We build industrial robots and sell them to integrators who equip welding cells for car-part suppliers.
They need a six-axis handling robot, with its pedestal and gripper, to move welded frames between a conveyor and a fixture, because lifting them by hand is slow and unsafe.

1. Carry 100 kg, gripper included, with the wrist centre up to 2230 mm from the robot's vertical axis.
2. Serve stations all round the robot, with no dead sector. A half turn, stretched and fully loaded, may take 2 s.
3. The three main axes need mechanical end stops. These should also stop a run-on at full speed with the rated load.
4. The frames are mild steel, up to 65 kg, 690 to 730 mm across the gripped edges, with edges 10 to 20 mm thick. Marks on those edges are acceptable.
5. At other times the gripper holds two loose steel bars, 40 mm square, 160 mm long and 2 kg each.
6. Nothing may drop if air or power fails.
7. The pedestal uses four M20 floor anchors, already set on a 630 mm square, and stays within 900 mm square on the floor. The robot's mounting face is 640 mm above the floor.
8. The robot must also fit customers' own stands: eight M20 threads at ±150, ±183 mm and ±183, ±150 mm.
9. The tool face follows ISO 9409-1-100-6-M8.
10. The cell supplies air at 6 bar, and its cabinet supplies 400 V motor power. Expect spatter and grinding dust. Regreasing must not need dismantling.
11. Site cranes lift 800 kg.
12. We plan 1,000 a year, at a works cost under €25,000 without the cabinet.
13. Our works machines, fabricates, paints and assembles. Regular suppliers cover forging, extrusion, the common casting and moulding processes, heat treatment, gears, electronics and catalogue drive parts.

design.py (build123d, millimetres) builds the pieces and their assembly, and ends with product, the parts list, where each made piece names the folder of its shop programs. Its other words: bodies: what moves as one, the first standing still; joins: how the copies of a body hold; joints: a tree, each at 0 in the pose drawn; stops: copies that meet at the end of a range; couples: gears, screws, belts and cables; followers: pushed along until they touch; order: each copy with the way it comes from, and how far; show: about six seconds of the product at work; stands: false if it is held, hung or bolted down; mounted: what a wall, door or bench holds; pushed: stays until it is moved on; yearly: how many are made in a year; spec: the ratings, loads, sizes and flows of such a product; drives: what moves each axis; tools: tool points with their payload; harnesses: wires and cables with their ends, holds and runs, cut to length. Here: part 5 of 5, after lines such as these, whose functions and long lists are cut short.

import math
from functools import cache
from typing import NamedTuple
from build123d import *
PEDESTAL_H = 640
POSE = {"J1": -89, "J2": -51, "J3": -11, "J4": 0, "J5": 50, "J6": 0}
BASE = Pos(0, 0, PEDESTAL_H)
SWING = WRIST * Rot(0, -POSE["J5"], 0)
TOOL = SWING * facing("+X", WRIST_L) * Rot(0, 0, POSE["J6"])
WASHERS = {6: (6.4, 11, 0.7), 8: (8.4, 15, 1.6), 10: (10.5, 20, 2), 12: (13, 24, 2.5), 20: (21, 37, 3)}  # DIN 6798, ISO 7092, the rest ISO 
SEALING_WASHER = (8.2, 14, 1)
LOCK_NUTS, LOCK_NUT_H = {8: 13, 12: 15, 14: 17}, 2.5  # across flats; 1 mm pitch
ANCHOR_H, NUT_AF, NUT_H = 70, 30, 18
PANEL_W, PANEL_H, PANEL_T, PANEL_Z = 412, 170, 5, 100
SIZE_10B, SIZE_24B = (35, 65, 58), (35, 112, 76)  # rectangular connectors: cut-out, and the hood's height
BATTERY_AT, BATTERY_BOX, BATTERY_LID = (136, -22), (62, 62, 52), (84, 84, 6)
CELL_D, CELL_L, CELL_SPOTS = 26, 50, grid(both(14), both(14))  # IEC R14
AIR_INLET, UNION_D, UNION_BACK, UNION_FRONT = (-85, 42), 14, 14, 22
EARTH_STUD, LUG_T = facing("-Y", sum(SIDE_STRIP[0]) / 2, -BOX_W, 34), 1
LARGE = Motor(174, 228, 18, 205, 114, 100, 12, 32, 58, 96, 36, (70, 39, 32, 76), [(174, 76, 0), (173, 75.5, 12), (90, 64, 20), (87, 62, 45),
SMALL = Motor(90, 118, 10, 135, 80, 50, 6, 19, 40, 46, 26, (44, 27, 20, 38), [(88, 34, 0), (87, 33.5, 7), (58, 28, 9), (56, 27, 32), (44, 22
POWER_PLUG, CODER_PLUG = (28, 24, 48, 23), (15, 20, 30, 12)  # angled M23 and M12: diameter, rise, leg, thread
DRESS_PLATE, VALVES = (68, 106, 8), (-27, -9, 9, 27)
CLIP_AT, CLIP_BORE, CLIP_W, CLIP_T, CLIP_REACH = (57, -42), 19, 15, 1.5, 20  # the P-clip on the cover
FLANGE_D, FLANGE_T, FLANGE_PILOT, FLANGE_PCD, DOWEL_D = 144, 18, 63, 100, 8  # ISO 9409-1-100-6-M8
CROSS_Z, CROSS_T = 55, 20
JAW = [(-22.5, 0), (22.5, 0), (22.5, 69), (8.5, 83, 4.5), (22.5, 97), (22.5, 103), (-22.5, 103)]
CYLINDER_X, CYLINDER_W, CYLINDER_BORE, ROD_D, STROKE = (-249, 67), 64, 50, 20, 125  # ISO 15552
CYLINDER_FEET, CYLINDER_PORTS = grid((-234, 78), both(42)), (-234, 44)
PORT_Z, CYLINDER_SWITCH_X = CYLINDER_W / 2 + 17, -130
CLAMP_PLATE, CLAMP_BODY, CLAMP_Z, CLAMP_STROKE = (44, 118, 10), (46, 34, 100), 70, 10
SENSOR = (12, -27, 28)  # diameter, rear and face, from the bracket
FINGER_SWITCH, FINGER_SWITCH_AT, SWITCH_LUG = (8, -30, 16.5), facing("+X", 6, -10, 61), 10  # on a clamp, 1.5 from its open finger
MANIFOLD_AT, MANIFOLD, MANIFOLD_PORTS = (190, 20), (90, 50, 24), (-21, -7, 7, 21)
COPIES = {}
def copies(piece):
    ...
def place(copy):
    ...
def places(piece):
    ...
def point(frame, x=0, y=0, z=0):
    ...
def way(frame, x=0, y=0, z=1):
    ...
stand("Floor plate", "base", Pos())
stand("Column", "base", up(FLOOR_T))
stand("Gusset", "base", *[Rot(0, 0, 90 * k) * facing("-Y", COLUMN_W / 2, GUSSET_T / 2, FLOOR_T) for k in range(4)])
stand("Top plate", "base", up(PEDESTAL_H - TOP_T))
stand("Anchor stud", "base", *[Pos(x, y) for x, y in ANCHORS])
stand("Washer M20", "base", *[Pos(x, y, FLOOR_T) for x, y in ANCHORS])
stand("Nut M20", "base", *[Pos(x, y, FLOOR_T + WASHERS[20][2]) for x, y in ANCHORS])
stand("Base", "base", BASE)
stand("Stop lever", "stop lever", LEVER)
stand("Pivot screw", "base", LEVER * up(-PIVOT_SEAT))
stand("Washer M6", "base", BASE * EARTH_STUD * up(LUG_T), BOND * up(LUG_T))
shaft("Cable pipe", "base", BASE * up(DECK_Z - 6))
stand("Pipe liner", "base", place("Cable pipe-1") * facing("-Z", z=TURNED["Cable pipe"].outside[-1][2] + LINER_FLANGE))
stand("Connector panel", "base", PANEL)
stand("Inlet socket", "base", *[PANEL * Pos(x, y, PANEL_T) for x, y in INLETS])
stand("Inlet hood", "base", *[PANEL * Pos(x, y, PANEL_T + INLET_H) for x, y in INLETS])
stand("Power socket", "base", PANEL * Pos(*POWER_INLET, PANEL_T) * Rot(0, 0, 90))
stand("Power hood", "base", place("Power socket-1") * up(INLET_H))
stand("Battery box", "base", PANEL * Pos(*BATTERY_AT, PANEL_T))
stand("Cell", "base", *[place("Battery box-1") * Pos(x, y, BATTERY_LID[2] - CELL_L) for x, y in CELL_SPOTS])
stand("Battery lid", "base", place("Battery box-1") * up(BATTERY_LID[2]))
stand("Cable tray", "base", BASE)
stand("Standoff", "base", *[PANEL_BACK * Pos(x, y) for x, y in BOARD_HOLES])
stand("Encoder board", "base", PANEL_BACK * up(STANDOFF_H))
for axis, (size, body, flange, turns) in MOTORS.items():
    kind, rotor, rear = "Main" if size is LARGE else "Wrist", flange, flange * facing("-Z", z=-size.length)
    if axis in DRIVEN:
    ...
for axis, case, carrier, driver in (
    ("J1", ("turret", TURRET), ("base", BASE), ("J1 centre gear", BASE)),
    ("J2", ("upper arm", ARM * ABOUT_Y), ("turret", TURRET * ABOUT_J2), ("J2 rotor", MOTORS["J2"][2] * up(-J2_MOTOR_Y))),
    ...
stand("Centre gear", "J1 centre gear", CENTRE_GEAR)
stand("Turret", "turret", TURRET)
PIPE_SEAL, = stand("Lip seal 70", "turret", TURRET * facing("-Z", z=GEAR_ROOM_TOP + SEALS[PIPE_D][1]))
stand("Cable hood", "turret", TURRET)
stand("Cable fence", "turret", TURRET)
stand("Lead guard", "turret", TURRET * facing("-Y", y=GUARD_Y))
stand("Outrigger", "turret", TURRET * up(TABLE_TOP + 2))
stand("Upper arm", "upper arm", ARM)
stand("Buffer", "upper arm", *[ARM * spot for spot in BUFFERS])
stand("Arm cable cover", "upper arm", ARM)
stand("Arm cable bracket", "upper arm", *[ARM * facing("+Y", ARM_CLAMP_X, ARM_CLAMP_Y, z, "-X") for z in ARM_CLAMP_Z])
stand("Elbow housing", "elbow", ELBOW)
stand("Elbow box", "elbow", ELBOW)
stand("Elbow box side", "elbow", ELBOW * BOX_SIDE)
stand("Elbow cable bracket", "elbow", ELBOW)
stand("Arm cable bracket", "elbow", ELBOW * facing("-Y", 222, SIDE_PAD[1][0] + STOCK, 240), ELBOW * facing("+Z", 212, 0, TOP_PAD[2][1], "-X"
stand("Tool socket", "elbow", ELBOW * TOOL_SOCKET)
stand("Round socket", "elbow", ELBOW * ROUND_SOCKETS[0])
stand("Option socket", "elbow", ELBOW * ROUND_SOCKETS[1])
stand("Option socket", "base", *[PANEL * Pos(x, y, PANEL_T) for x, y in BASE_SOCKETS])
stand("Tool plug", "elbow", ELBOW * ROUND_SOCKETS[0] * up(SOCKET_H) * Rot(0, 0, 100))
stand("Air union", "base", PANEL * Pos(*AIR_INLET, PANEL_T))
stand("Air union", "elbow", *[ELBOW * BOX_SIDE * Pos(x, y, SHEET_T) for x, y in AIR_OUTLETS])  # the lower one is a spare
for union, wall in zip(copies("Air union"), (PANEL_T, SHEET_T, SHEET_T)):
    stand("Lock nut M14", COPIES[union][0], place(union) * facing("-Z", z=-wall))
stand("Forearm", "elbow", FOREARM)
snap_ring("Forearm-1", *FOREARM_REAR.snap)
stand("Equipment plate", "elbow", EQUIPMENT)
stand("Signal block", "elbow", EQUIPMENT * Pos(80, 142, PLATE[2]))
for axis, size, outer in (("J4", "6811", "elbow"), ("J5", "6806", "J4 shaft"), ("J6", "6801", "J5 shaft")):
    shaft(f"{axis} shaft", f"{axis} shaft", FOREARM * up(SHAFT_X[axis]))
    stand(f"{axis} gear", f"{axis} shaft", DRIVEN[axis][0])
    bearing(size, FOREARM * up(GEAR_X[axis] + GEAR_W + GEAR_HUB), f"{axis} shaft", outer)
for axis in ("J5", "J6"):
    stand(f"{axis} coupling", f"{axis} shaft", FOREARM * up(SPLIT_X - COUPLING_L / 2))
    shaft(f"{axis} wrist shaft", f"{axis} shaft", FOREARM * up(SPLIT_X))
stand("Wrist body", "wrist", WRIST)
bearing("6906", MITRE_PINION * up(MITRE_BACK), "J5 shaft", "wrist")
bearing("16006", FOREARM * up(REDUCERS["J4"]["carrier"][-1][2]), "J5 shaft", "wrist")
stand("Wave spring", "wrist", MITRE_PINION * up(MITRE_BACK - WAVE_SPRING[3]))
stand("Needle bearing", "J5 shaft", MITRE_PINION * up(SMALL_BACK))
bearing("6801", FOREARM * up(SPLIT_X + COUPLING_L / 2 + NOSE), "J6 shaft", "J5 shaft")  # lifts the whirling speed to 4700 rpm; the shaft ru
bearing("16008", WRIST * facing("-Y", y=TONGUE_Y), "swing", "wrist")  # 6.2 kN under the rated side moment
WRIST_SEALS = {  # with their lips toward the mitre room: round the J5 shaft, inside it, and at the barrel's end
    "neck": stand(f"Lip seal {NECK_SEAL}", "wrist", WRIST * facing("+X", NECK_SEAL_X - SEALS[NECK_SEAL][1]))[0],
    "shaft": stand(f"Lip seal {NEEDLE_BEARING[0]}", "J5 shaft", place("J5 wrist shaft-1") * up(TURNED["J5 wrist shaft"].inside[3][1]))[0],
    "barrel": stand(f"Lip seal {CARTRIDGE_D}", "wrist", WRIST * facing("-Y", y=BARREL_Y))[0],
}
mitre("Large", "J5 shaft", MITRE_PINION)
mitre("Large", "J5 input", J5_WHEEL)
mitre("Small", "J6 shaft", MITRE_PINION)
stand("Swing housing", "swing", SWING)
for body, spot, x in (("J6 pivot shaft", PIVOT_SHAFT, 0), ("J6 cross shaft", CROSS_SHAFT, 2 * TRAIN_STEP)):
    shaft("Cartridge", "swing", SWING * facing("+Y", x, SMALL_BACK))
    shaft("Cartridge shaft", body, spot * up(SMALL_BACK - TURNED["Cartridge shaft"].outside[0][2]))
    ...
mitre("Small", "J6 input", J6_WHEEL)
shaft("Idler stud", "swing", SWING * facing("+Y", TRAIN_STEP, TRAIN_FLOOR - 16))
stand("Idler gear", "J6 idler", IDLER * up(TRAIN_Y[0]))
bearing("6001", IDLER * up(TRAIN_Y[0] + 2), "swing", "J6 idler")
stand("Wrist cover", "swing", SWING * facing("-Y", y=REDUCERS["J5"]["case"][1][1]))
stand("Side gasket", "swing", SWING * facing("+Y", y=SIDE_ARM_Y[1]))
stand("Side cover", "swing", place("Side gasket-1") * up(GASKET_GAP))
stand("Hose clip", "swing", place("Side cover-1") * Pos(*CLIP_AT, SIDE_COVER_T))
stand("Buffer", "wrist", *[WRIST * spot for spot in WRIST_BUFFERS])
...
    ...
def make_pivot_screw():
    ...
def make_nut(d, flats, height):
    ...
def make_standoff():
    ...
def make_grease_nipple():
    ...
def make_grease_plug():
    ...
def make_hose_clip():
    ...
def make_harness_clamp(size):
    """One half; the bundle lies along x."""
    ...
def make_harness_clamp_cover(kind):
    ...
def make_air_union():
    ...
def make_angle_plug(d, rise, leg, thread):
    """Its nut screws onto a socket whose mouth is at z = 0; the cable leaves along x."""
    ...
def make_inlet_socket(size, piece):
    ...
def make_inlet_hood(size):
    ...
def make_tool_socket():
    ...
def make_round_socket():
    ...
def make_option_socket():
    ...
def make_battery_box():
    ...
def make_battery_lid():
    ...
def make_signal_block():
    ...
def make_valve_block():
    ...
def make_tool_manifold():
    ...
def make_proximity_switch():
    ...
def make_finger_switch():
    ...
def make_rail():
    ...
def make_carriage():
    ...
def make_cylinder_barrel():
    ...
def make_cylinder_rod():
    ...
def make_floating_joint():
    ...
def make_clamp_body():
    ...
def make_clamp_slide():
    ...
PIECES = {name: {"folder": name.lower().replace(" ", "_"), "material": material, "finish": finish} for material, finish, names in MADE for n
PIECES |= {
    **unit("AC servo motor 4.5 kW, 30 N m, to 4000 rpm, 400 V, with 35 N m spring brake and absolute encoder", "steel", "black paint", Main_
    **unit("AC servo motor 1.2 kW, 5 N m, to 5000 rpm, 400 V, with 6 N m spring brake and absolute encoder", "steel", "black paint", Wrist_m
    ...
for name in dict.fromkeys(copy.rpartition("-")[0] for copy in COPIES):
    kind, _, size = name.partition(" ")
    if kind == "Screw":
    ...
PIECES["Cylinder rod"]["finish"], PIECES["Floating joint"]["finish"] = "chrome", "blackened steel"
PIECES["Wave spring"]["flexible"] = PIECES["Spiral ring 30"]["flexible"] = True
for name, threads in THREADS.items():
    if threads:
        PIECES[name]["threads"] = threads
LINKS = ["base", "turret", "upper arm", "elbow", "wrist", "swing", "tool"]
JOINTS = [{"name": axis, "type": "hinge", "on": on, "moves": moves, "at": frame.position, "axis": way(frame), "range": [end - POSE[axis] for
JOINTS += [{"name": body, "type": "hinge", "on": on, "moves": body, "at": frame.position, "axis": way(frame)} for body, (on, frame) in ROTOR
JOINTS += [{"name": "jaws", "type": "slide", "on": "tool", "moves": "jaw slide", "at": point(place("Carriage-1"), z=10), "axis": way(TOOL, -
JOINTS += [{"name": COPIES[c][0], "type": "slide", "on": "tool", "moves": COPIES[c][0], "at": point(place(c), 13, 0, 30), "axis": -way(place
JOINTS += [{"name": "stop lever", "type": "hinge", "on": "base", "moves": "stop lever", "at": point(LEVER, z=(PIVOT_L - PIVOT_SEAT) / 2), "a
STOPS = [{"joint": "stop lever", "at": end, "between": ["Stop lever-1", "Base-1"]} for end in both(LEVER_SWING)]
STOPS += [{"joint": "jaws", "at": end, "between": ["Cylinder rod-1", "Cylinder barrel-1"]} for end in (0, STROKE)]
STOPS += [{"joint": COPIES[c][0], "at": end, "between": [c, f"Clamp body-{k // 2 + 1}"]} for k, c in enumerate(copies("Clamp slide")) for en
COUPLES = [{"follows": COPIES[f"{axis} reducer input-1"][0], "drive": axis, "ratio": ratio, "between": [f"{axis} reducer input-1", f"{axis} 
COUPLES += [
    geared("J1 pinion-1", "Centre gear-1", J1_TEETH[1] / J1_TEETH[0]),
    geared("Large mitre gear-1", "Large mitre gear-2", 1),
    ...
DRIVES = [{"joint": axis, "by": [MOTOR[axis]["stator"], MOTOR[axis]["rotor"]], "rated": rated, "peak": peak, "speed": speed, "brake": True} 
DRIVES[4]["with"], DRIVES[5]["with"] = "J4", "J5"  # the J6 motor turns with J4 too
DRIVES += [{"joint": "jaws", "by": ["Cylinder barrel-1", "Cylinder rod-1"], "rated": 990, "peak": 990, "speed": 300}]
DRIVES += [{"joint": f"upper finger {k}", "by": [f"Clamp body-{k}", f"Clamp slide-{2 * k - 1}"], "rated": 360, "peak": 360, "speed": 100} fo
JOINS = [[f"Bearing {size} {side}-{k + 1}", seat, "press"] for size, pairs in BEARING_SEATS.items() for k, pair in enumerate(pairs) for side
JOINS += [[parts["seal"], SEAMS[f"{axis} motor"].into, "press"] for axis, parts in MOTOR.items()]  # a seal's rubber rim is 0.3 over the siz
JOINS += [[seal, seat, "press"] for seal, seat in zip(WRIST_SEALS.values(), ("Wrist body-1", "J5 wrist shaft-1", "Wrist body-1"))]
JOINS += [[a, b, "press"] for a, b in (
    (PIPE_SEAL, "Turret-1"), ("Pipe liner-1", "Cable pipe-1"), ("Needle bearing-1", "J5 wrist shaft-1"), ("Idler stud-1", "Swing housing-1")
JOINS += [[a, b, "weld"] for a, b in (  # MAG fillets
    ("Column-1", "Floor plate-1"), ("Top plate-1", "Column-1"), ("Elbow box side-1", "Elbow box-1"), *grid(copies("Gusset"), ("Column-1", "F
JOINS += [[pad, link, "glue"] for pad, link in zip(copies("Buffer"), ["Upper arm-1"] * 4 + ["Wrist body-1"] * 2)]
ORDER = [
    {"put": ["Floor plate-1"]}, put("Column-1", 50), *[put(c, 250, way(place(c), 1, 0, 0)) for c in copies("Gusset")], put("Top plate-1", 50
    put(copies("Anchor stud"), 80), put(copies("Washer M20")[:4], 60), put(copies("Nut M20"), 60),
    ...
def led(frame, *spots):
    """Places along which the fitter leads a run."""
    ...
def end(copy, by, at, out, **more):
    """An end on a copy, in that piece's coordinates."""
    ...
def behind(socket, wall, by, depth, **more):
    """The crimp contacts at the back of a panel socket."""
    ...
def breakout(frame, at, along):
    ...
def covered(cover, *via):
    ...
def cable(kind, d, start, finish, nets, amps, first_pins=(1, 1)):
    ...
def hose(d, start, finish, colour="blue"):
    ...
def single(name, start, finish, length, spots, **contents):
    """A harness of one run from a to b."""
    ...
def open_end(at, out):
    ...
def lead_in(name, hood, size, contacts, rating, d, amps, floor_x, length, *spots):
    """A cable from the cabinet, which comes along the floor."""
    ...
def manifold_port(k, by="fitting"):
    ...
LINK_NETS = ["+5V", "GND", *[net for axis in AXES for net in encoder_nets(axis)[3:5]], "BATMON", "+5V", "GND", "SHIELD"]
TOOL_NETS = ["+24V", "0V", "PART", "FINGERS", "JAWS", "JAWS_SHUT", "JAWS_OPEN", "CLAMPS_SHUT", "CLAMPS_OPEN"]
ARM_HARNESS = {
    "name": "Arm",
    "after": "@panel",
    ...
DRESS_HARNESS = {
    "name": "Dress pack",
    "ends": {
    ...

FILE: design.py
WRIST_HARNESS = {
    "name": "Wrist loop",
    "ends": {
        **{f"valve {k}": end("Valve block-1", "fitting", (14, y, 60), "+Z") for k, y in enumerate(VALVES, 1)},
        **{f"port {k}": end("Tool manifold-1", "fitting", (x, 0, MANIFOLD[2] + 14), "+Z") for k, x in enumerate(MANIFOLD_PORTS, 1)},
        "input": end("Valve block-1", "mould", (-8, VALVES[1], 50), "+Z"),
        "sensor": end("Tool manifold-1", "mould", (0, -16, MANIFOLD[2]), "+Z"),
    },
    "holds": {
        "low": breakout(DRESS, (10, 0, 130), (0, 0, 1)),
        "clip": breakout(place("Hose clip-1"), (0, CLIP_REACH, CLIP_BORE / 2 + CLIP_T), (1, 0, 0)) | {"by": "Hose clip-1"},
        "high": breakout(place("Tool manifold-1"), (35, 0, 100), (0.8, 0, 0.6)),
    },
    "runs": [
        ["valve 1", 72, "low"], ["valve 2", 65, "low"], ["valve 3", 65, "low"], ["valve 4", 72, "low"], ["input", 80, "low"],
        covered("spiral", "low", 430, *led(SWING, (-100, 265, 70), (-130, 235, 5), (-90, 160, 0), (-10, 125, 20)), "clip"),
        covered("spiral", "clip", 980, *led(SWING, (128, 140, 45), (130, 175, 130), (40, 200, 210), (-75, 250, 180), (-95, 310, 70), (-5, 325, 5), (55, 270, 0)), "high"),
        ["high", 92, "port 1"], ["high", 82, "port 2"], ["high", 74, "port 3"], ["high", 70, "port 4"], ["high", 93, "sensor"],
    ],
    "cables": [*[hose(6, f"valve {k}", f"port {k}") for k in range(1, 5)], cable("5x0.14 robot cable", 4.1, "input", "sensor", TOOL_NETS[:5], [0.05])],
}
SWITCH_HARNESS = {
    "name": "Switches",
    "ends": {
        "manifold": manifold_port(7, "mould"),
        "part": end("Proximity switch-1", "lead", (12, 0, SENSOR[1] + 5), "+X"),
        "jaws": end("Cylinder barrel-1", "lead", (CYLINDER_SWITCH_X, -CYLINDER_W / 2 - 2, 0), "+X"),
        **{side: end(f"Finger switch-{k}", "lead", (0, 0, FINGER_SWITCH[1]), "-Z") for k, side in enumerate(("left", "right"), 1)},
    },
    "holds": {"fork": breakout(TOOL, (70, -62, 72), (-1, 0, 0))},
    "runs": [
        covered("ties", "manifold", 225, *led(TOOL, (220, -38, -7), (206, -52, 20), (150, -48, 55)), "fork"), ["fork", 88, "part"],
        ["fork", 210, *led(TOOL, (-20, -58, 64), (-80, -42, 65)), "jaws"],
        ["fork", 400, *led(TOOL, (-60, -60, 105), (-200, -75, 130), (-250, -105, 133), (-240, -133, 131)), "left"],
        ["fork", 180, *led(TOOL, (32, -75, 92), (28, -112, 122), (60, -135, 131)), "right"],
    ],
    "cables": [cable("3x0.14 cable", 3.2, "manifold", switch, [*TOOL_NETS[:2], switch.upper()], [0.05], (3 * k + 1, 1)) for k, switch in enumerate(("part", "left", "right", "jaws"))],
}
GRIPPER_HOSES = [  # name, far end, length, way
    ("Right clamp shut", end("Clamp body-2", "fitting", (-37, 0, 26), "-X"), 335, [(150, -62, 20), (110, -75, 62), (45, -75, 88), (20, -105, 95), (50, -126, 96)]),
    ("Right clamp open", end("Clamp body-2", "fitting", (-37, 0, -26), "-X"), 320, [(160, -66, 15), (115, -82, 42), (45, -82, 50), (22, -108, 47), (50, -126, 44)]),
    ("Left clamp shut", end("Clamp body-1", "fitting", (-37, 0, 26), "-X"), 635, [(170, -62, 18), (110, -74, 44), (-100, -80, 62), (-250, -74, 86), (-282, -100, 94), (-258, -126, 96)]),
    ("Left clamp open", end("Clamp body-1", "fitting", (-37, 0, -26), "-X"), 650, [(180, -60, 18), (110, -67, 40), (-100, -70, 31), (-255, -70, 34), (-286, -100, 41), (-262, -126, 44)]),
    ("Jaws open", end("Cylinder barrel-1", "fitting", (CYLINDER_PORTS[0] + 24, 0, PORT_Z), "+X"), 525, [(190, -56, 18), (110, -60, 44), (-40, -60, 44), (-125, -42, 102)]),
    ("Jaws shut", end("Cylinder barrel-1", "fitting", (CYLINDER_PORTS[1] - 24, 0, PORT_Z), "-X"), 455, [(200, -52, 18), (130, -54, 54), (-15, -60, 84), (-52, -35, 106), (-22, -3, 114)]),
]
HARNESSES = [
    ARM_HARNESS, DRESS_HARNESS, WRIST_HARNESS, SWITCH_HARNESS,
    single("Encoder link", {"board": "Encoder board-1", "ref": "J7"}, behind("Inlet socket-2", "Connector panel-1", "heavy-duty 42", PANEL_T + 2, amps=10, keyed="coding pins"), 285,
           led(BASE, (-312, -5, 92), (-296, 55, 96), (-318, 120, 114)), after="Encoder board-1", cables=[cable("14x0.14+4x0.5 screened cable", 8.2, "a", "b", LINK_NETS, (0.6, 0.6, 0.05))]),
    single("Battery leads", end("Battery box-1", "lead", (-20, 0, BATTERY_LID[2] - BATTERY_BOX[2]), "-Z"), {"board": "Encoder board-1", "ref": "J8"}, 115, led(BASE, (-312, -95, 86)),
           after="Encoder board-1", wires=[["CELLS", "a.1", "b.1", "AWG24 red", 0.01], ["GND", "a.2", "b.2", "AWG24 black", 0.01]]),
    *[single(name, manifold_port(k), far, length, led(TOOL, (MANIFOLD_AT[0] + 10 * k - 36, -44, -6), *spots), cables=[hose(6, "a", "b")]) for k, (name, far, length, spots) in enumerate(GRIPPER_HOSES)],
    lead_in("Tool", "Inlet hood-1", SIZE_10B, 42, 10, 20, 1, -270, 1250, (-575, 55, 115), (-600, 150, 105), (-590, 320, -120), (-400, 550, -500)),
    lead_in("Encoder", "Inlet hood-2", SIZE_10B, 42, 10, 20, 1.2, -240, 1175, (-562, 162, 114), (-575, 245, 40), (-500, 385, -200), (-345, 570, -495)),
    lead_in("Motor", "Power hood-1", SIZE_24B, 37, 40, 24, 18, -205, 1150, (-590, 140, 30), (-590, 205, -70), (-470, 350, -280), (-305, 560, -510)),
    single("Air lead-in", end("Air union-1", "fitting", (0, 0, UNION_FRONT), "+Z"), open_end((-295, 720, 5 - PEDESTAL_H), "-Y"), 1315,
           led(BASE, (-560, 95, 140), (-625, 190, 80), (-600, 340, -170), (-420, 560, -510)), cables=[hose(6, "a", "b", "black")]),
    single("Earth", end("Base-1", "ring M6", tuple(EARTH_STUD.position), "-X", row=way(EARTH_STUD)), open_end((-470, -225, -170), "+Z"), 255,
           led(BASE, (-425, -215, 15), (-460, -222, -60)), wires=[["PE", "a.1", "b.1", "6 mm2 green-yellow", 0]]),
]


if __name__ == "__main__":
    gusset = make_gusset()
    anchor_stud = rod(20, 0, ANCHOR_H)
    washer_m20 = make_ring(*WASHERS[20])
    nut_m20 = make_nut(20, NUT_AF, NUT_H)
    washer_m6 = make_ring(*WASHERS[6])
    inlet_socket = make_inlet_socket(SIZE_10B, "Inlet socket")
    inlet_hood = make_inlet_hood(SIZE_10B)
    cell = rod(CELL_D, 0, CELL_L, edge=1)
    standoff = make_standoff()
    main_motor_stator = make_motor_stator(LARGE, "Main motor stator")
    main_motor_rotor = make_motor_rotor(LARGE, "Main motor rotor")
    main_motor_brake = make_motor_brake(LARGE)
    main_motor_coder = make_motor_coder(LARGE)
    main_motor_cap = make_main_motor_cap()
    power_plug = make_angle_plug(*POWER_PLUG)
    coder_plug = make_angle_plug(*CODER_PLUG)
    lip_seal_70 = make_lip_seal(70)
    o_ring_39x2 = make_o_ring(39, 2)
    sealing_washer = make_ring(*SEALING_WASHER)
    lip_seal_50 = make_lip_seal(50)
    wrist_motor_stator = make_motor_stator(SMALL, "Wrist motor stator")
    wrist_motor_rotor = make_motor_rotor(SMALL, "Wrist motor rotor")
    wrist_motor_brake = make_motor_brake(SMALL)
    wrist_motor_coder = make_motor_coder(SMALL)
    wrist_motor_cap = make_wrist_motor_cap()
    lip_seal_48 = make_lip_seal(48)
    wrist_pinion_plug = make_wrist_pinion_plug()
    o_ring_23x2 = make_o_ring(23, 2)
    spiral_ring_30 = make_spiral_ring()
    key_5x5x14 = make_key(5, 5, 14)
    circlip_12 = make_circlip(12)
    key_4x4x18 = make_key(4, 4, 18)
    buffer = make_buffer()
    arm_cable_bracket = make_arm_cable_bracket()
    option_socket = make_option_socket()
    air_union = make_air_union()
    lock_nut_m14 = make_nut(14, LOCK_NUTS[14], LOCK_NUT_H)
    key_8x7x14 = make_key(8, 7, 14)
    snap_ring_21 = make_snap_ring(21)
    key_4x4x14 = make_key(4, 4, 14)
    bearing_6801_inner = make_bearing_ring("6801", inner=True)
    bearing_6801_outer = make_bearing_ring("6801", inner=False)
    large_mitre_gear = make_mitre_gear("Large")
    shim_30 = make_shim(30)
    small_mitre_gear = make_mitre_gear("Small")
    shim_12 = make_shim(12)
    cartridge = make_cartridge()
    cartridge_shaft = make_cartridge_shaft()
    train_gear = make_train_gear()
    bearing_6001_inner = make_bearing_ring("6001", inner=True)
    bearing_6001_outer = make_bearing_ring("6001", inner=False)
    jaw = make_jaw()
    rest_post = make_rest_post()
    rest_pad = make_rest_pad()
    clamp_plate = make_clamp_plate()
    clamp_body = make_clamp_body()
    finger_switch = make_finger_switch()
    clamp_slide = make_clamp_slide()
    finger = make_finger()
    lock_nut_m8 = make_nut(8, LOCK_NUTS[8], LOCK_NUT_H)
    lock_nut_m12 = make_nut(12, LOCK_NUTS[12], LOCK_NUT_H)
    harness_clamp_27 = make_harness_clamp(27)
    harness_clamp_28 = make_harness_clamp(28)
    harness_clamp_35 = make_harness_clamp(35)
    harness_clamp_cover_4 = make_harness_clamp_cover(4)
    sems_screw_m12x100 = make_sems_screw(12, 100)
    sems_screw_m10x75 = make_sems_screw(10, 75)
    sems_screw_m12x50 = make_sems_screw(12, 50)
    sems_screw_m10x40 = make_sems_screw(10, 40)
    sems_screw_m8x35 = make_sems_screw(8, 35)
    sems_screw_m8x25 = make_sems_screw(8, 25)
    grease_nipple = make_grease_nipple()
    grease_plug = make_grease_plug()
    o_ring_125 = make_o_ring(125, 2.5)
    screw_m3x6 = make_screw(3, 6)
    screw_m3x8 = make_screw(3, 8)
    screw_m3x16 = make_screw(3, 16)
    screw_m4x8 = make_screw(4, 8)
    screw_m4x10 = make_screw(4, 10)
    screw_m4x12 = make_screw(4, 12)
    screw_m5x16 = make_screw(5, 16)
    screw_m5x20 = make_screw(5, 20)
    screw_m5x25 = make_screw(5, 25)
    screw_m5x35 = make_screw(5, 35)
    screw_m6x10 = make_screw(6, 10)
    screw_m6x12 = make_screw(6, 12)
    screw_m6x16 = make_screw(6, 16)
    screw_m6x20 = make_screw(6, 20)
    screw_m6x25 = make_screw(6, 25)
    screw_m6x30 = make_screw(6, 30)
    screw_m6x35 = make_screw(6, 35)
    screw_m6x50 = make_screw(6, 50)
    screw_m6x55 = make_screw(6, 55)
    screw_m6x65 = make_screw(6, 65)
    screw_m8x20 = make_screw(8, 20)
    screw_m8x30 = make_screw(8, 30)
    screw_m8x35 = make_screw(8, 35)
    screw_m8x40 = make_screw(8, 40)
    screw_m10x70 = make_screw(10, 70)
    screw_m12x35 = make_screw(12, 35)
    screw_m12x50 = make_screw(12, 50)
    screw_m16x45 = make_screw(16, 45)
    screw_m20x70 = make_screw(20, 70)
    assembly = Compound(children=[
        place("Floor plate-1") * make_floor_plate(),  # Floor plate-1
        place("Column-1") * make_column(),  # Column-1
        *[spot * gusset for spot in places("Gusset")],  # Gusset
        place("Top plate-1") * make_top_plate(),  # Top plate-1
        *[spot * anchor_stud for spot in places("Anchor stud")],  # Anchor stud
        *[spot * washer_m20 for spot in places("Washer M20")],  # Washer M20
        *[spot * nut_m20 for spot in places("Nut M20")],  # Nut M20
        place("Base-1") * make_base(),  # Base-1
        place("Stop lever-1") * make_stop_lever(),  # Stop lever-1
        place("Pivot screw-1") * make_pivot_screw(),  # Pivot screw-1
        *[spot * washer_m6 for spot in places("Washer M6")],  # Washer M6
        place("Cable pipe-1") * make_cable_pipe(),  # Cable pipe-1
        place("Pipe liner-1") * make_pipe_liner(),  # Pipe liner-1
        place("O-ring 69x2-1") * make_o_ring(69, 2),  # O-ring 69x2-1
        place("Connector panel-1") * make_connector_panel(),  # Connector panel-1
        *[spot * inlet_socket for spot in places("Inlet socket")],  # Inlet socket
        *[spot * inlet_hood for spot in places("Inlet hood")],  # Inlet hood
        place("Power socket-1") * make_inlet_socket(SIZE_24B, "Power socket"),  # Power socket-1
        place("Power hood-1") * make_inlet_hood(SIZE_24B),  # Power hood-1
        place("Battery box-1") * make_battery_box(),  # Battery box-1
        *[spot * cell for spot in places("Cell")],  # Cell
        place("Battery lid-1") * make_battery_lid(),  # Battery lid-1
        place("Cable tray-1") * make_cable_tray(),  # Cable tray-1
        *[spot * standoff for spot in places("Standoff")],  # Standoff
        place("Encoder board-1") * make_encoder_board(),  # Encoder board-1
        place("J1 pinion-1") * make_j1_pinion(),  # J1 pinion-1
        *[spot * main_motor_stator for spot in places("Main motor stator")],  # Main motor stator
        *[spot * main_motor_rotor for spot in places("Main motor rotor")],  # Main motor rotor
        *[spot * main_motor_brake for spot in places("Main motor brake")],  # Main motor brake
        *[spot * main_motor_coder for spot in places("Main motor coder")],  # Main motor coder
        *[spot * main_motor_cap for spot in places("Main motor cap")],  # Main motor cap
        *[spot * power_plug for spot in places("Power plug")],  # Power plug
        *[spot * coder_plug for spot in places("Coder plug")],  # Coder plug
        *[spot * lip_seal_70 for spot in places("Lip seal 70")],  # Lip seal 70
        place("Main pinion plug-1") * make_main_pinion_plug(),  # Main pinion plug-1
        *[spot * o_ring_39x2 for spot in places("O-ring 39x2")],  # O-ring 39x2
        *[spot * sealing_washer for spot in places("Sealing washer")],  # Sealing washer
        *[spot * lip_seal_50 for spot in places("Lip seal 50")],  # Lip seal 50
        place("J4 pinion-1") * make_j4_pinion(),  # J4 pinion-1
        *[spot * wrist_motor_stator for spot in places("Wrist motor stator")],  # Wrist motor stator
        *[spot * wrist_motor_rotor for spot in places("Wrist motor rotor")],  # Wrist motor rotor
        *[spot * wrist_motor_brake for spot in places("Wrist motor brake")],  # Wrist motor brake
        *[spot * wrist_motor_coder for spot in places("Wrist motor coder")],  # Wrist motor coder
        *[spot * wrist_motor_cap for spot in places("Wrist motor cap")],  # Wrist motor cap
        *[spot * lip_seal_48 for spot in places("Lip seal 48")],  # Lip seal 48
        *[spot * wrist_pinion_plug for spot in places("Wrist pinion plug")],  # Wrist pinion plug
        *[spot * o_ring_23x2 for spot in places("O-ring 23x2")],  # O-ring 23x2
        place("J5 pinion-1") * make_j5_pinion(),  # J5 pinion-1
        place("J6 pinion-1") * make_j6_pinion(),  # J6 pinion-1
        place("J1 reducer case-1") * make_reducer_case("J1"),  # J1 reducer case-1
        place("J1 reducer carrier-1") * make_reducer_carrier("J1"),  # J1 reducer carrier-1
        place("J1 reducer input-1") * make_reducer_input("J1"),  # J1 reducer input-1
        place("J2 reducer case-1") * make_reducer_case("J2"),  # J2 reducer case-1
        place("J2 reducer carrier-1") * make_reducer_carrier("J2"),  # J2 reducer carrier-1
        place("J2 reducer input-1") * make_reducer_input("J2"),  # J2 reducer input-1
        place("J3 reducer case-1") * make_reducer_case("J3"),  # J3 reducer case-1
        place("J3 reducer carrier-1") * make_reducer_carrier("J3"),  # J3 reducer carrier-1
        place("J3 reducer input-1") * make_reducer_input("J3"),  # J3 reducer input-1
        place("J4 reducer case-1") * make_reducer_case("J4"),  # J4 reducer case-1
        place("J4 reducer carrier-1") * make_reducer_carrier("J4"),  # J4 reducer carrier-1
        place("J4 reducer input-1") * make_reducer_input("J4"),  # J4 reducer input-1
        place("J5 reducer case-1") * make_reducer_case("J5"),  # J5 reducer case-1
        place("J5 reducer carrier-1") * make_reducer_carrier("J5"),  # J5 reducer carrier-1
        place("J5 reducer input-1") * make_reducer_input("J5"),  # J5 reducer input-1
        *[spot * spiral_ring_30 for spot in places("Spiral ring 30")],  # Spiral ring 30
        *[spot * key_5x5x14 for spot in places("Key 5x5x14")],  # Key 5x5x14
        place("J6 reducer case-1") * make_reducer_case("J6"),  # J6 reducer case-1
        place("J6 reducer carrier-1") * make_reducer_carrier("J6"),  # J6 reducer carrier-1
        place("J6 reducer input-1") * make_reducer_input("J6"),  # J6 reducer input-1
        *[spot * circlip_12 for spot in places("Circlip 12")],  # Circlip 12
        *[spot * key_4x4x18 for spot in places("Key 4x4x18")],  # Key 4x4x18
        place("Centre gear-1") * make_centre_gear(),  # Centre gear-1
        place("Turret-1") * make_turret(),  # Turret-1
        place("Cable hood-1") * make_cable_hood(),  # Cable hood-1
        place("Cable fence-1") * make_cable_fence(),  # Cable fence-1
        place("Lead guard-1") * make_lead_guard(),  # Lead guard-1
        place("Outrigger-1") * make_outrigger(),  # Outrigger-1
        place("Upper arm-1") * make_upper_arm(),  # Upper arm-1
        *[spot * buffer for spot in places("Buffer")],  # Buffer
        place("Arm cable cover-1") * make_arm_cable_cover(),  # Arm cable cover-1
        *[spot * arm_cable_bracket for spot in places("Arm cable bracket")],  # Arm cable bracket
        place("Elbow housing-1") * make_elbow_housing(),  # Elbow housing-1
        place("Elbow box-1") * make_elbow_box(),  # Elbow box-1
        place("Elbow box side-1") * make_elbow_box_side(),  # Elbow box side-1
        place("Elbow cable bracket-1") * make_elbow_cable_bracket(),  # Elbow cable bracket-1
        place("Tool socket-1") * make_tool_socket(),  # Tool socket-1
        place("Round socket-1") * make_round_socket(),  # Round socket-1
        *[spot * option_socket for spot in places("Option socket")],  # Option socket
        place("Tool plug-1") * make_angle_plug(*POWER_PLUG),  # Tool plug-1
        *[spot * air_union for spot in places("Air union")],  # Air union
        *[spot * lock_nut_m14 for spot in places("Lock nut M14")],  # Lock nut M14
        place("Forearm-1") * make_forearm(),  # Forearm-1
        place("Snap ring 72-1") * make_snap_ring(72),  # Snap ring 72-1
        place("Equipment plate-1") * make_equipment_plate(),  # Equipment plate-1
        place("Signal block-1") * make_signal_block(),  # Signal block-1
        place("J4 shaft-1") * make_j4_shaft(),  # J4 shaft-1
        *[spot * key_8x7x14 for spot in places("Key 8x7x14")],  # Key 8x7x14
        place("Circlip 55-1") * make_circlip(55),  # Circlip 55-1
        place("Snap ring 42-1") * make_snap_ring(42),  # Snap ring 42-1
        place("J4 gear-1") * make_j4_gear(),  # J4 gear-1
        place("Bearing 6811 inner-1") * make_bearing_ring("6811", inner=True),  # Bearing 6811 inner-1
        place("Bearing 6811 outer-1") * make_bearing_ring("6811", inner=False),  # Bearing 6811 outer-1
        place("J5 shaft-1") * make_j5_shaft(),  # J5 shaft-1
        place("Circlip 30-1") * make_circlip(30),  # Circlip 30-1
        *[spot * snap_ring_21 for spot in places("Snap ring 21")],  # Snap ring 21
        place("J5 gear-1") * make_j5_gear(),  # J5 gear-1
        place("Bearing 6806 inner-1") * make_bearing_ring("6806", inner=True),  # Bearing 6806 inner-1
        place("Bearing 6806 outer-1") * make_bearing_ring("6806", inner=False),  # Bearing 6806 outer-1
        place("J6 shaft-1") * make_j6_shaft(),  # J6 shaft-1
        *[spot * key_4x4x14 for spot in places("Key 4x4x14")],  # Key 4x4x14
        place("J6 gear-1") * make_j6_gear(),  # J6 gear-1
        *[spot * bearing_6801_inner for spot in places("Bearing 6801 inner")],  # Bearing 6801 inner
        *[spot * bearing_6801_outer for spot in places("Bearing 6801 outer")],  # Bearing 6801 outer
        place("J5 coupling-1") * make_j5_coupling(),  # J5 coupling-1
        place("J5 wrist shaft-1") * make_j5_wrist_shaft(),  # J5 wrist shaft-1
        place("J6 coupling-1") * make_j6_coupling(),  # J6 coupling-1
        place("J6 wrist shaft-1") * make_j6_wrist_shaft(),  # J6 wrist shaft-1
        place("Wrist body-1") * make_wrist_body(),  # Wrist body-1
        place("Bearing 6906 inner-1") * make_bearing_ring("6906", inner=True),  # Bearing 6906 inner-1
        place("Bearing 6906 outer-1") * make_bearing_ring("6906", inner=False),  # Bearing 6906 outer-1
        place("Bearing 16006 inner-1") * make_bearing_ring("16006", inner=True),  # Bearing 16006 inner-1
        place("Bearing 16006 outer-1") * make_bearing_ring("16006", inner=False),  # Bearing 16006 outer-1
        place("Lip seal 15-1") * make_lip_seal(15),  # Lip seal 15-1
        place("Lip seal 35-1") * make_lip_seal(35),  # Lip seal 35-1
        place("Lip seal 42-1") * make_lip_seal(42),  # Lip seal 42-1
        place("Wave spring-1") * make_wave_spring(),  # Wave spring-1
        place("Needle bearing-1") * make_needle_bearing(),  # Needle bearing-1
        place("Bearing 16008 inner-1") * make_bearing_ring("16008", inner=True),  # Bearing 16008 inner-1
        place("Bearing 16008 outer-1") * make_bearing_ring("16008", inner=False),  # Bearing 16008 outer-1
        *[spot * large_mitre_gear for spot in places("Large mitre gear")],  # Large mitre gear
        *[spot * shim_30 for spot in places("Shim 30")],  # Shim 30
        *[spot * small_mitre_gear for spot in places("Small mitre gear")],  # Small mitre gear
        *[spot * shim_12 for spot in places("Shim 12")],  # Shim 12
        place("Swing housing-1") * make_swing_housing(),  # Swing housing-1
        *[spot * cartridge for spot in places("Cartridge")],  # Cartridge
        *[spot * cartridge_shaft for spot in places("Cartridge shaft")],  # Cartridge shaft
        *[spot * train_gear for spot in places("Train gear")],  # Train gear
        *[spot * bearing_6001_inner for spot in places("Bearing 6001 inner")],  # Bearing 6001 inner
        *[spot * bearing_6001_outer for spot in places("Bearing 6001 outer")],  # Bearing 6001 outer
        place("Idler stud-1") * make_idler_stud(),  # Idler stud-1
        place("Idler gear-1") * make_idler_gear(),  # Idler gear-1
        place("Wrist cover-1") * make_wrist_cover(),  # Wrist cover-1
        place("Side gasket-1") * make_side_gasket(),  # Side gasket-1
        place("Side cover-1") * make_side_cover(),  # Side cover-1
        place("Hose clip-1") * make_hose_clip(),  # Hose clip-1
        place("Valve plate-1") * make_valve_plate(),  # Valve plate-1
        place("Valve block-1") * make_valve_block(),  # Valve block-1
        place("Tool flange-1") * make_tool_flange(),  # Tool flange-1
        place("Centring ring-1") * make_centring_ring(),  # Centring ring-1
        place("Dowel-1") * rod(DOWEL_D, 0, 30, edge=0.5),  # Dowel-1
        place("Gripper beam-1") * make_gripper_beam(),  # Gripper beam-1
        place("Spacer block-1") * make_spacer_block(),  # Spacer block-1
        place("Riser block-1") * make_riser_block(),  # Riser block-1
        place("Fixed cross plate-1") * make_fixed_cross_plate(),  # Fixed cross plate-1
        place("Moving cross plate-1") * make_moving_cross_plate(),  # Moving cross plate-1
        *[spot * jaw for spot in places("Jaw")],  # Jaw
        place("Rail-1") * make_rail(),  # Rail-1
        place("Carriage-1") * make_carriage(),  # Carriage-1
        place("Cylinder barrel-1") * make_cylinder_barrel(),  # Cylinder barrel-1
        place("Cylinder rod-1") * make_cylinder_rod(),  # Cylinder rod-1
        place("Floating joint-1") * make_floating_joint(),  # Floating joint-1
        *[spot * rest_post for spot in places("Rest post")],  # Rest post
        *[spot * rest_pad for spot in places("Rest pad")],  # Rest pad
        *[spot * clamp_plate for spot in places("Clamp plate")],  # Clamp plate
        *[spot * clamp_body for spot in places("Clamp body")],  # Clamp body
        *[spot * finger_switch for spot in places("Finger switch")],  # Finger switch
        *[spot * clamp_slide for spot in places("Clamp slide")],  # Clamp slide
        *[spot * finger for spot in places("Finger")],  # Finger
        *[spot * lock_nut_m8 for spot in places("Lock nut M8")],  # Lock nut M8
        place("Sensor bracket-1") * make_sensor_bracket(),  # Sensor bracket-1
        place("Proximity switch-1") * make_proximity_switch(),  # Proximity switch-1
        *[spot * lock_nut_m12 for spot in places("Lock nut M12")],  # Lock nut M12
        place("Tool manifold-1") * make_tool_manifold(),  # Tool manifold-1
        *[spot * harness_clamp_27 for spot in places("Harness clamp 27")],  # Harness clamp 27
        *[spot * harness_clamp_28 for spot in places("Harness clamp 28")],  # Harness clamp 28
        *[spot * harness_clamp_35 for spot in places("Harness clamp 35")],  # Harness clamp 35
        *[spot * harness_clamp_cover_4 for spot in places("Harness clamp cover 4")],  # Harness clamp cover 4
        place("Harness clamp cover 5-1") * make_harness_clamp_cover(5),  # Harness clamp cover 5-1
        *[spot * sems_screw_m12x100 for spot in places("Sems screw M12x100")],  # Sems screw M12x100
        *[spot * sems_screw_m10x75 for spot in places("Sems screw M10x75")],  # Sems screw M10x75
        *[spot * sems_screw_m12x50 for spot in places("Sems screw M12x50")],  # Sems screw M12x50
        *[spot * sems_screw_m10x40 for spot in places("Sems screw M10x40")],  # Sems screw M10x40
        *[spot * sems_screw_m8x35 for spot in places("Sems screw M8x35")],  # Sems screw M8x35
        *[spot * sems_screw_m8x25 for spot in places("Sems screw M8x25")],  # Sems screw M8x25
        *[spot * grease_nipple for spot in places("Grease nipple")],  # Grease nipple
        *[spot * grease_plug for spot in places("Grease plug")],  # Grease plug
        place("O-ring 322x4-1") * make_o_ring(322, 4),  # O-ring 322x4-1
        place("O-ring 10x2-1") * make_o_ring(10, 2),  # O-ring 10x2-1
        place("O-ring 85x2.5-1") * make_o_ring(85, 2.5),  # O-ring 85x2.5-1
        place("O-ring 200x2.5-1") * make_o_ring(200, 2.5),  # O-ring 200x2.5-1
        place("O-ring 255x2.5-1") * make_o_ring(255, 2.5),  # O-ring 255x2.5-1
        *[spot * o_ring_125 for spot in places("O-ring 125x2.5")],  # O-ring 125x2.5
        place("O-ring 210x2.5-1") * make_o_ring(210, 2.5),  # O-ring 210x2.5-1
        place("O-ring 178x2.5-1") * make_o_ring(178, 2.5),  # O-ring 178x2.5-1
        place("O-ring 135x2.5-1") * make_o_ring(135, 2.5),  # O-ring 135x2.5-1
        place("O-ring 152x2.5-1") * make_o_ring(152, 2.5),  # O-ring 152x2.5-1
        place("Cheek O-ring-1") * make_cheek_o_ring(),  # Cheek O-ring-1
        *[spot * screw_m3x6 for spot in places("Screw M3x6")],  # Screw M3x6
        *[spot * screw_m3x8 for spot in places("Screw M3x8")],  # Screw M3x8
        *[spot * screw_m3x16 for spot in places("Screw M3x16")],  # Screw M3x16
        *[spot * screw_m4x8 for spot in places("Screw M4x8")],  # Screw M4x8
        *[spot * screw_m4x10 for spot in places("Screw M4x10")],  # Screw M4x10
        *[spot * screw_m4x12 for spot in places("Screw M4x12")],  # Screw M4x12
        *[spot * screw_m5x16 for spot in places("Screw M5x16")],  # Screw M5x16
        *[spot * screw_m5x20 for spot in places("Screw M5x20")],  # Screw M5x20
        *[spot * screw_m5x25 for spot in places("Screw M5x25")],  # Screw M5x25
        *[spot * screw_m5x35 for spot in places("Screw M5x35")],  # Screw M5x35
        *[spot * screw_m6x10 for spot in places("Screw M6x10")],  # Screw M6x10
        *[spot * screw_m6x12 for spot in places("Screw M6x12")],  # Screw M6x12
        *[spot * screw_m6x16 for spot in places("Screw M6x16")],  # Screw M6x16
        *[spot * screw_m6x20 for spot in places("Screw M6x20")],  # Screw M6x20
        *[spot * screw_m6x25 for spot in places("Screw M6x25")],  # Screw M6x25
        *[spot * screw_m6x30 for spot in places("Screw M6x30")],  # Screw M6x30
        *[spot * screw_m6x35 for spot in places("Screw M6x35")],  # Screw M6x35
        *[spot * screw_m6x50 for spot in places("Screw M6x50")],  # Screw M6x50
        *[spot * screw_m6x55 for spot in places("Screw M6x55")],  # Screw M6x55
        *[spot * screw_m6x65 for spot in places("Screw M6x65")],  # Screw M6x65
        *[spot * screw_m8x20 for spot in places("Screw M8x20")],  # Screw M8x20
        place("Screw M8x25-1") * make_screw(8, 25),  # Screw M8x25-1
        *[spot * screw_m8x30 for spot in places("Screw M8x30")],  # Screw M8x30
        *[spot * screw_m8x35 for spot in places("Screw M8x35")],  # Screw M8x35
        *[spot * screw_m8x40 for spot in places("Screw M8x40")],  # Screw M8x40
        *[spot * screw_m10x70 for spot in places("Screw M10x70")],  # Screw M10x70
        *[spot * screw_m12x35 for spot in places("Screw M12x35")],  # Screw M12x35
        *[spot * screw_m12x50 for spot in places("Screw M12x50")],  # Screw M12x50
        *[spot * screw_m16x45 for spot in places("Screw M16x45")],  # Screw M16x45
        *[spot * screw_m20x70 for spot in places("Screw M20x70")],  # Screw M20x70
    ])

product = {
    "name": "Six-axis handling robot, 100 kg at 2230 mm, with pedestal and gripper",
    "yearly": 1000,
    "pieces": PIECES,
    "bodies": {body: [copy for copy in COPIES if COPIES[copy][0] == body] for body in dict.fromkeys(LINKS + [body for body, _ in COPIES.values()])},
    "joins": JOINS,
    "joints": JOINTS,
    "stops": STOPS,
    "couples": COUPLES,
    "followers": [{"joint": "stop lever", "between": ["Stop lever-1", "Turret-1"], "pushed": True}],
    "drives": DRIVES,
    "tools": [{"on": "Tool flange-1", "at": point(TOOL, z=CROSS_Z + CROSS_T + JAW[3][1]), "payload_kg": 100 - 26}],
    "harnesses": HARNESSES,
    "order": ORDER,
    "stands": False,
    "mounted": ["Floor plate-1", *copies("Anchor stud")],
    "spec": {"mates": [["Tool flange-1", "PCD 100"]], "grams": (665 + 330 + 26) * 1000},
    "show": [
        {"move": {"J1": -40, "J2": 70, "J3": -5, "J5": -105}, "seconds": 1.4},
        {"move": {"jaws": STROKE, "upper finger 1": CLAMP_STROKE, "upper finger 2": CLAMP_STROKE}, "seconds": 0.5},
        {"move": {"J1": 40, "J2": 35, "J3": 10, "J4": 60, "J5": -70, "J6": 45}, "seconds": 1.2},
        {"move": {"J1": 140, "J2": 75, "J3": 15, "J4": 0, "J5": -30, "J6": 90}, "seconds": 1.3},
        {"move": {"jaws": 0, "upper finger 1": 0, "upper finger 2": 0}, "seconds": 0.5},
        {"move": dict.fromkeys(POSE, 0), "seconds": 1.7},
    ],
}
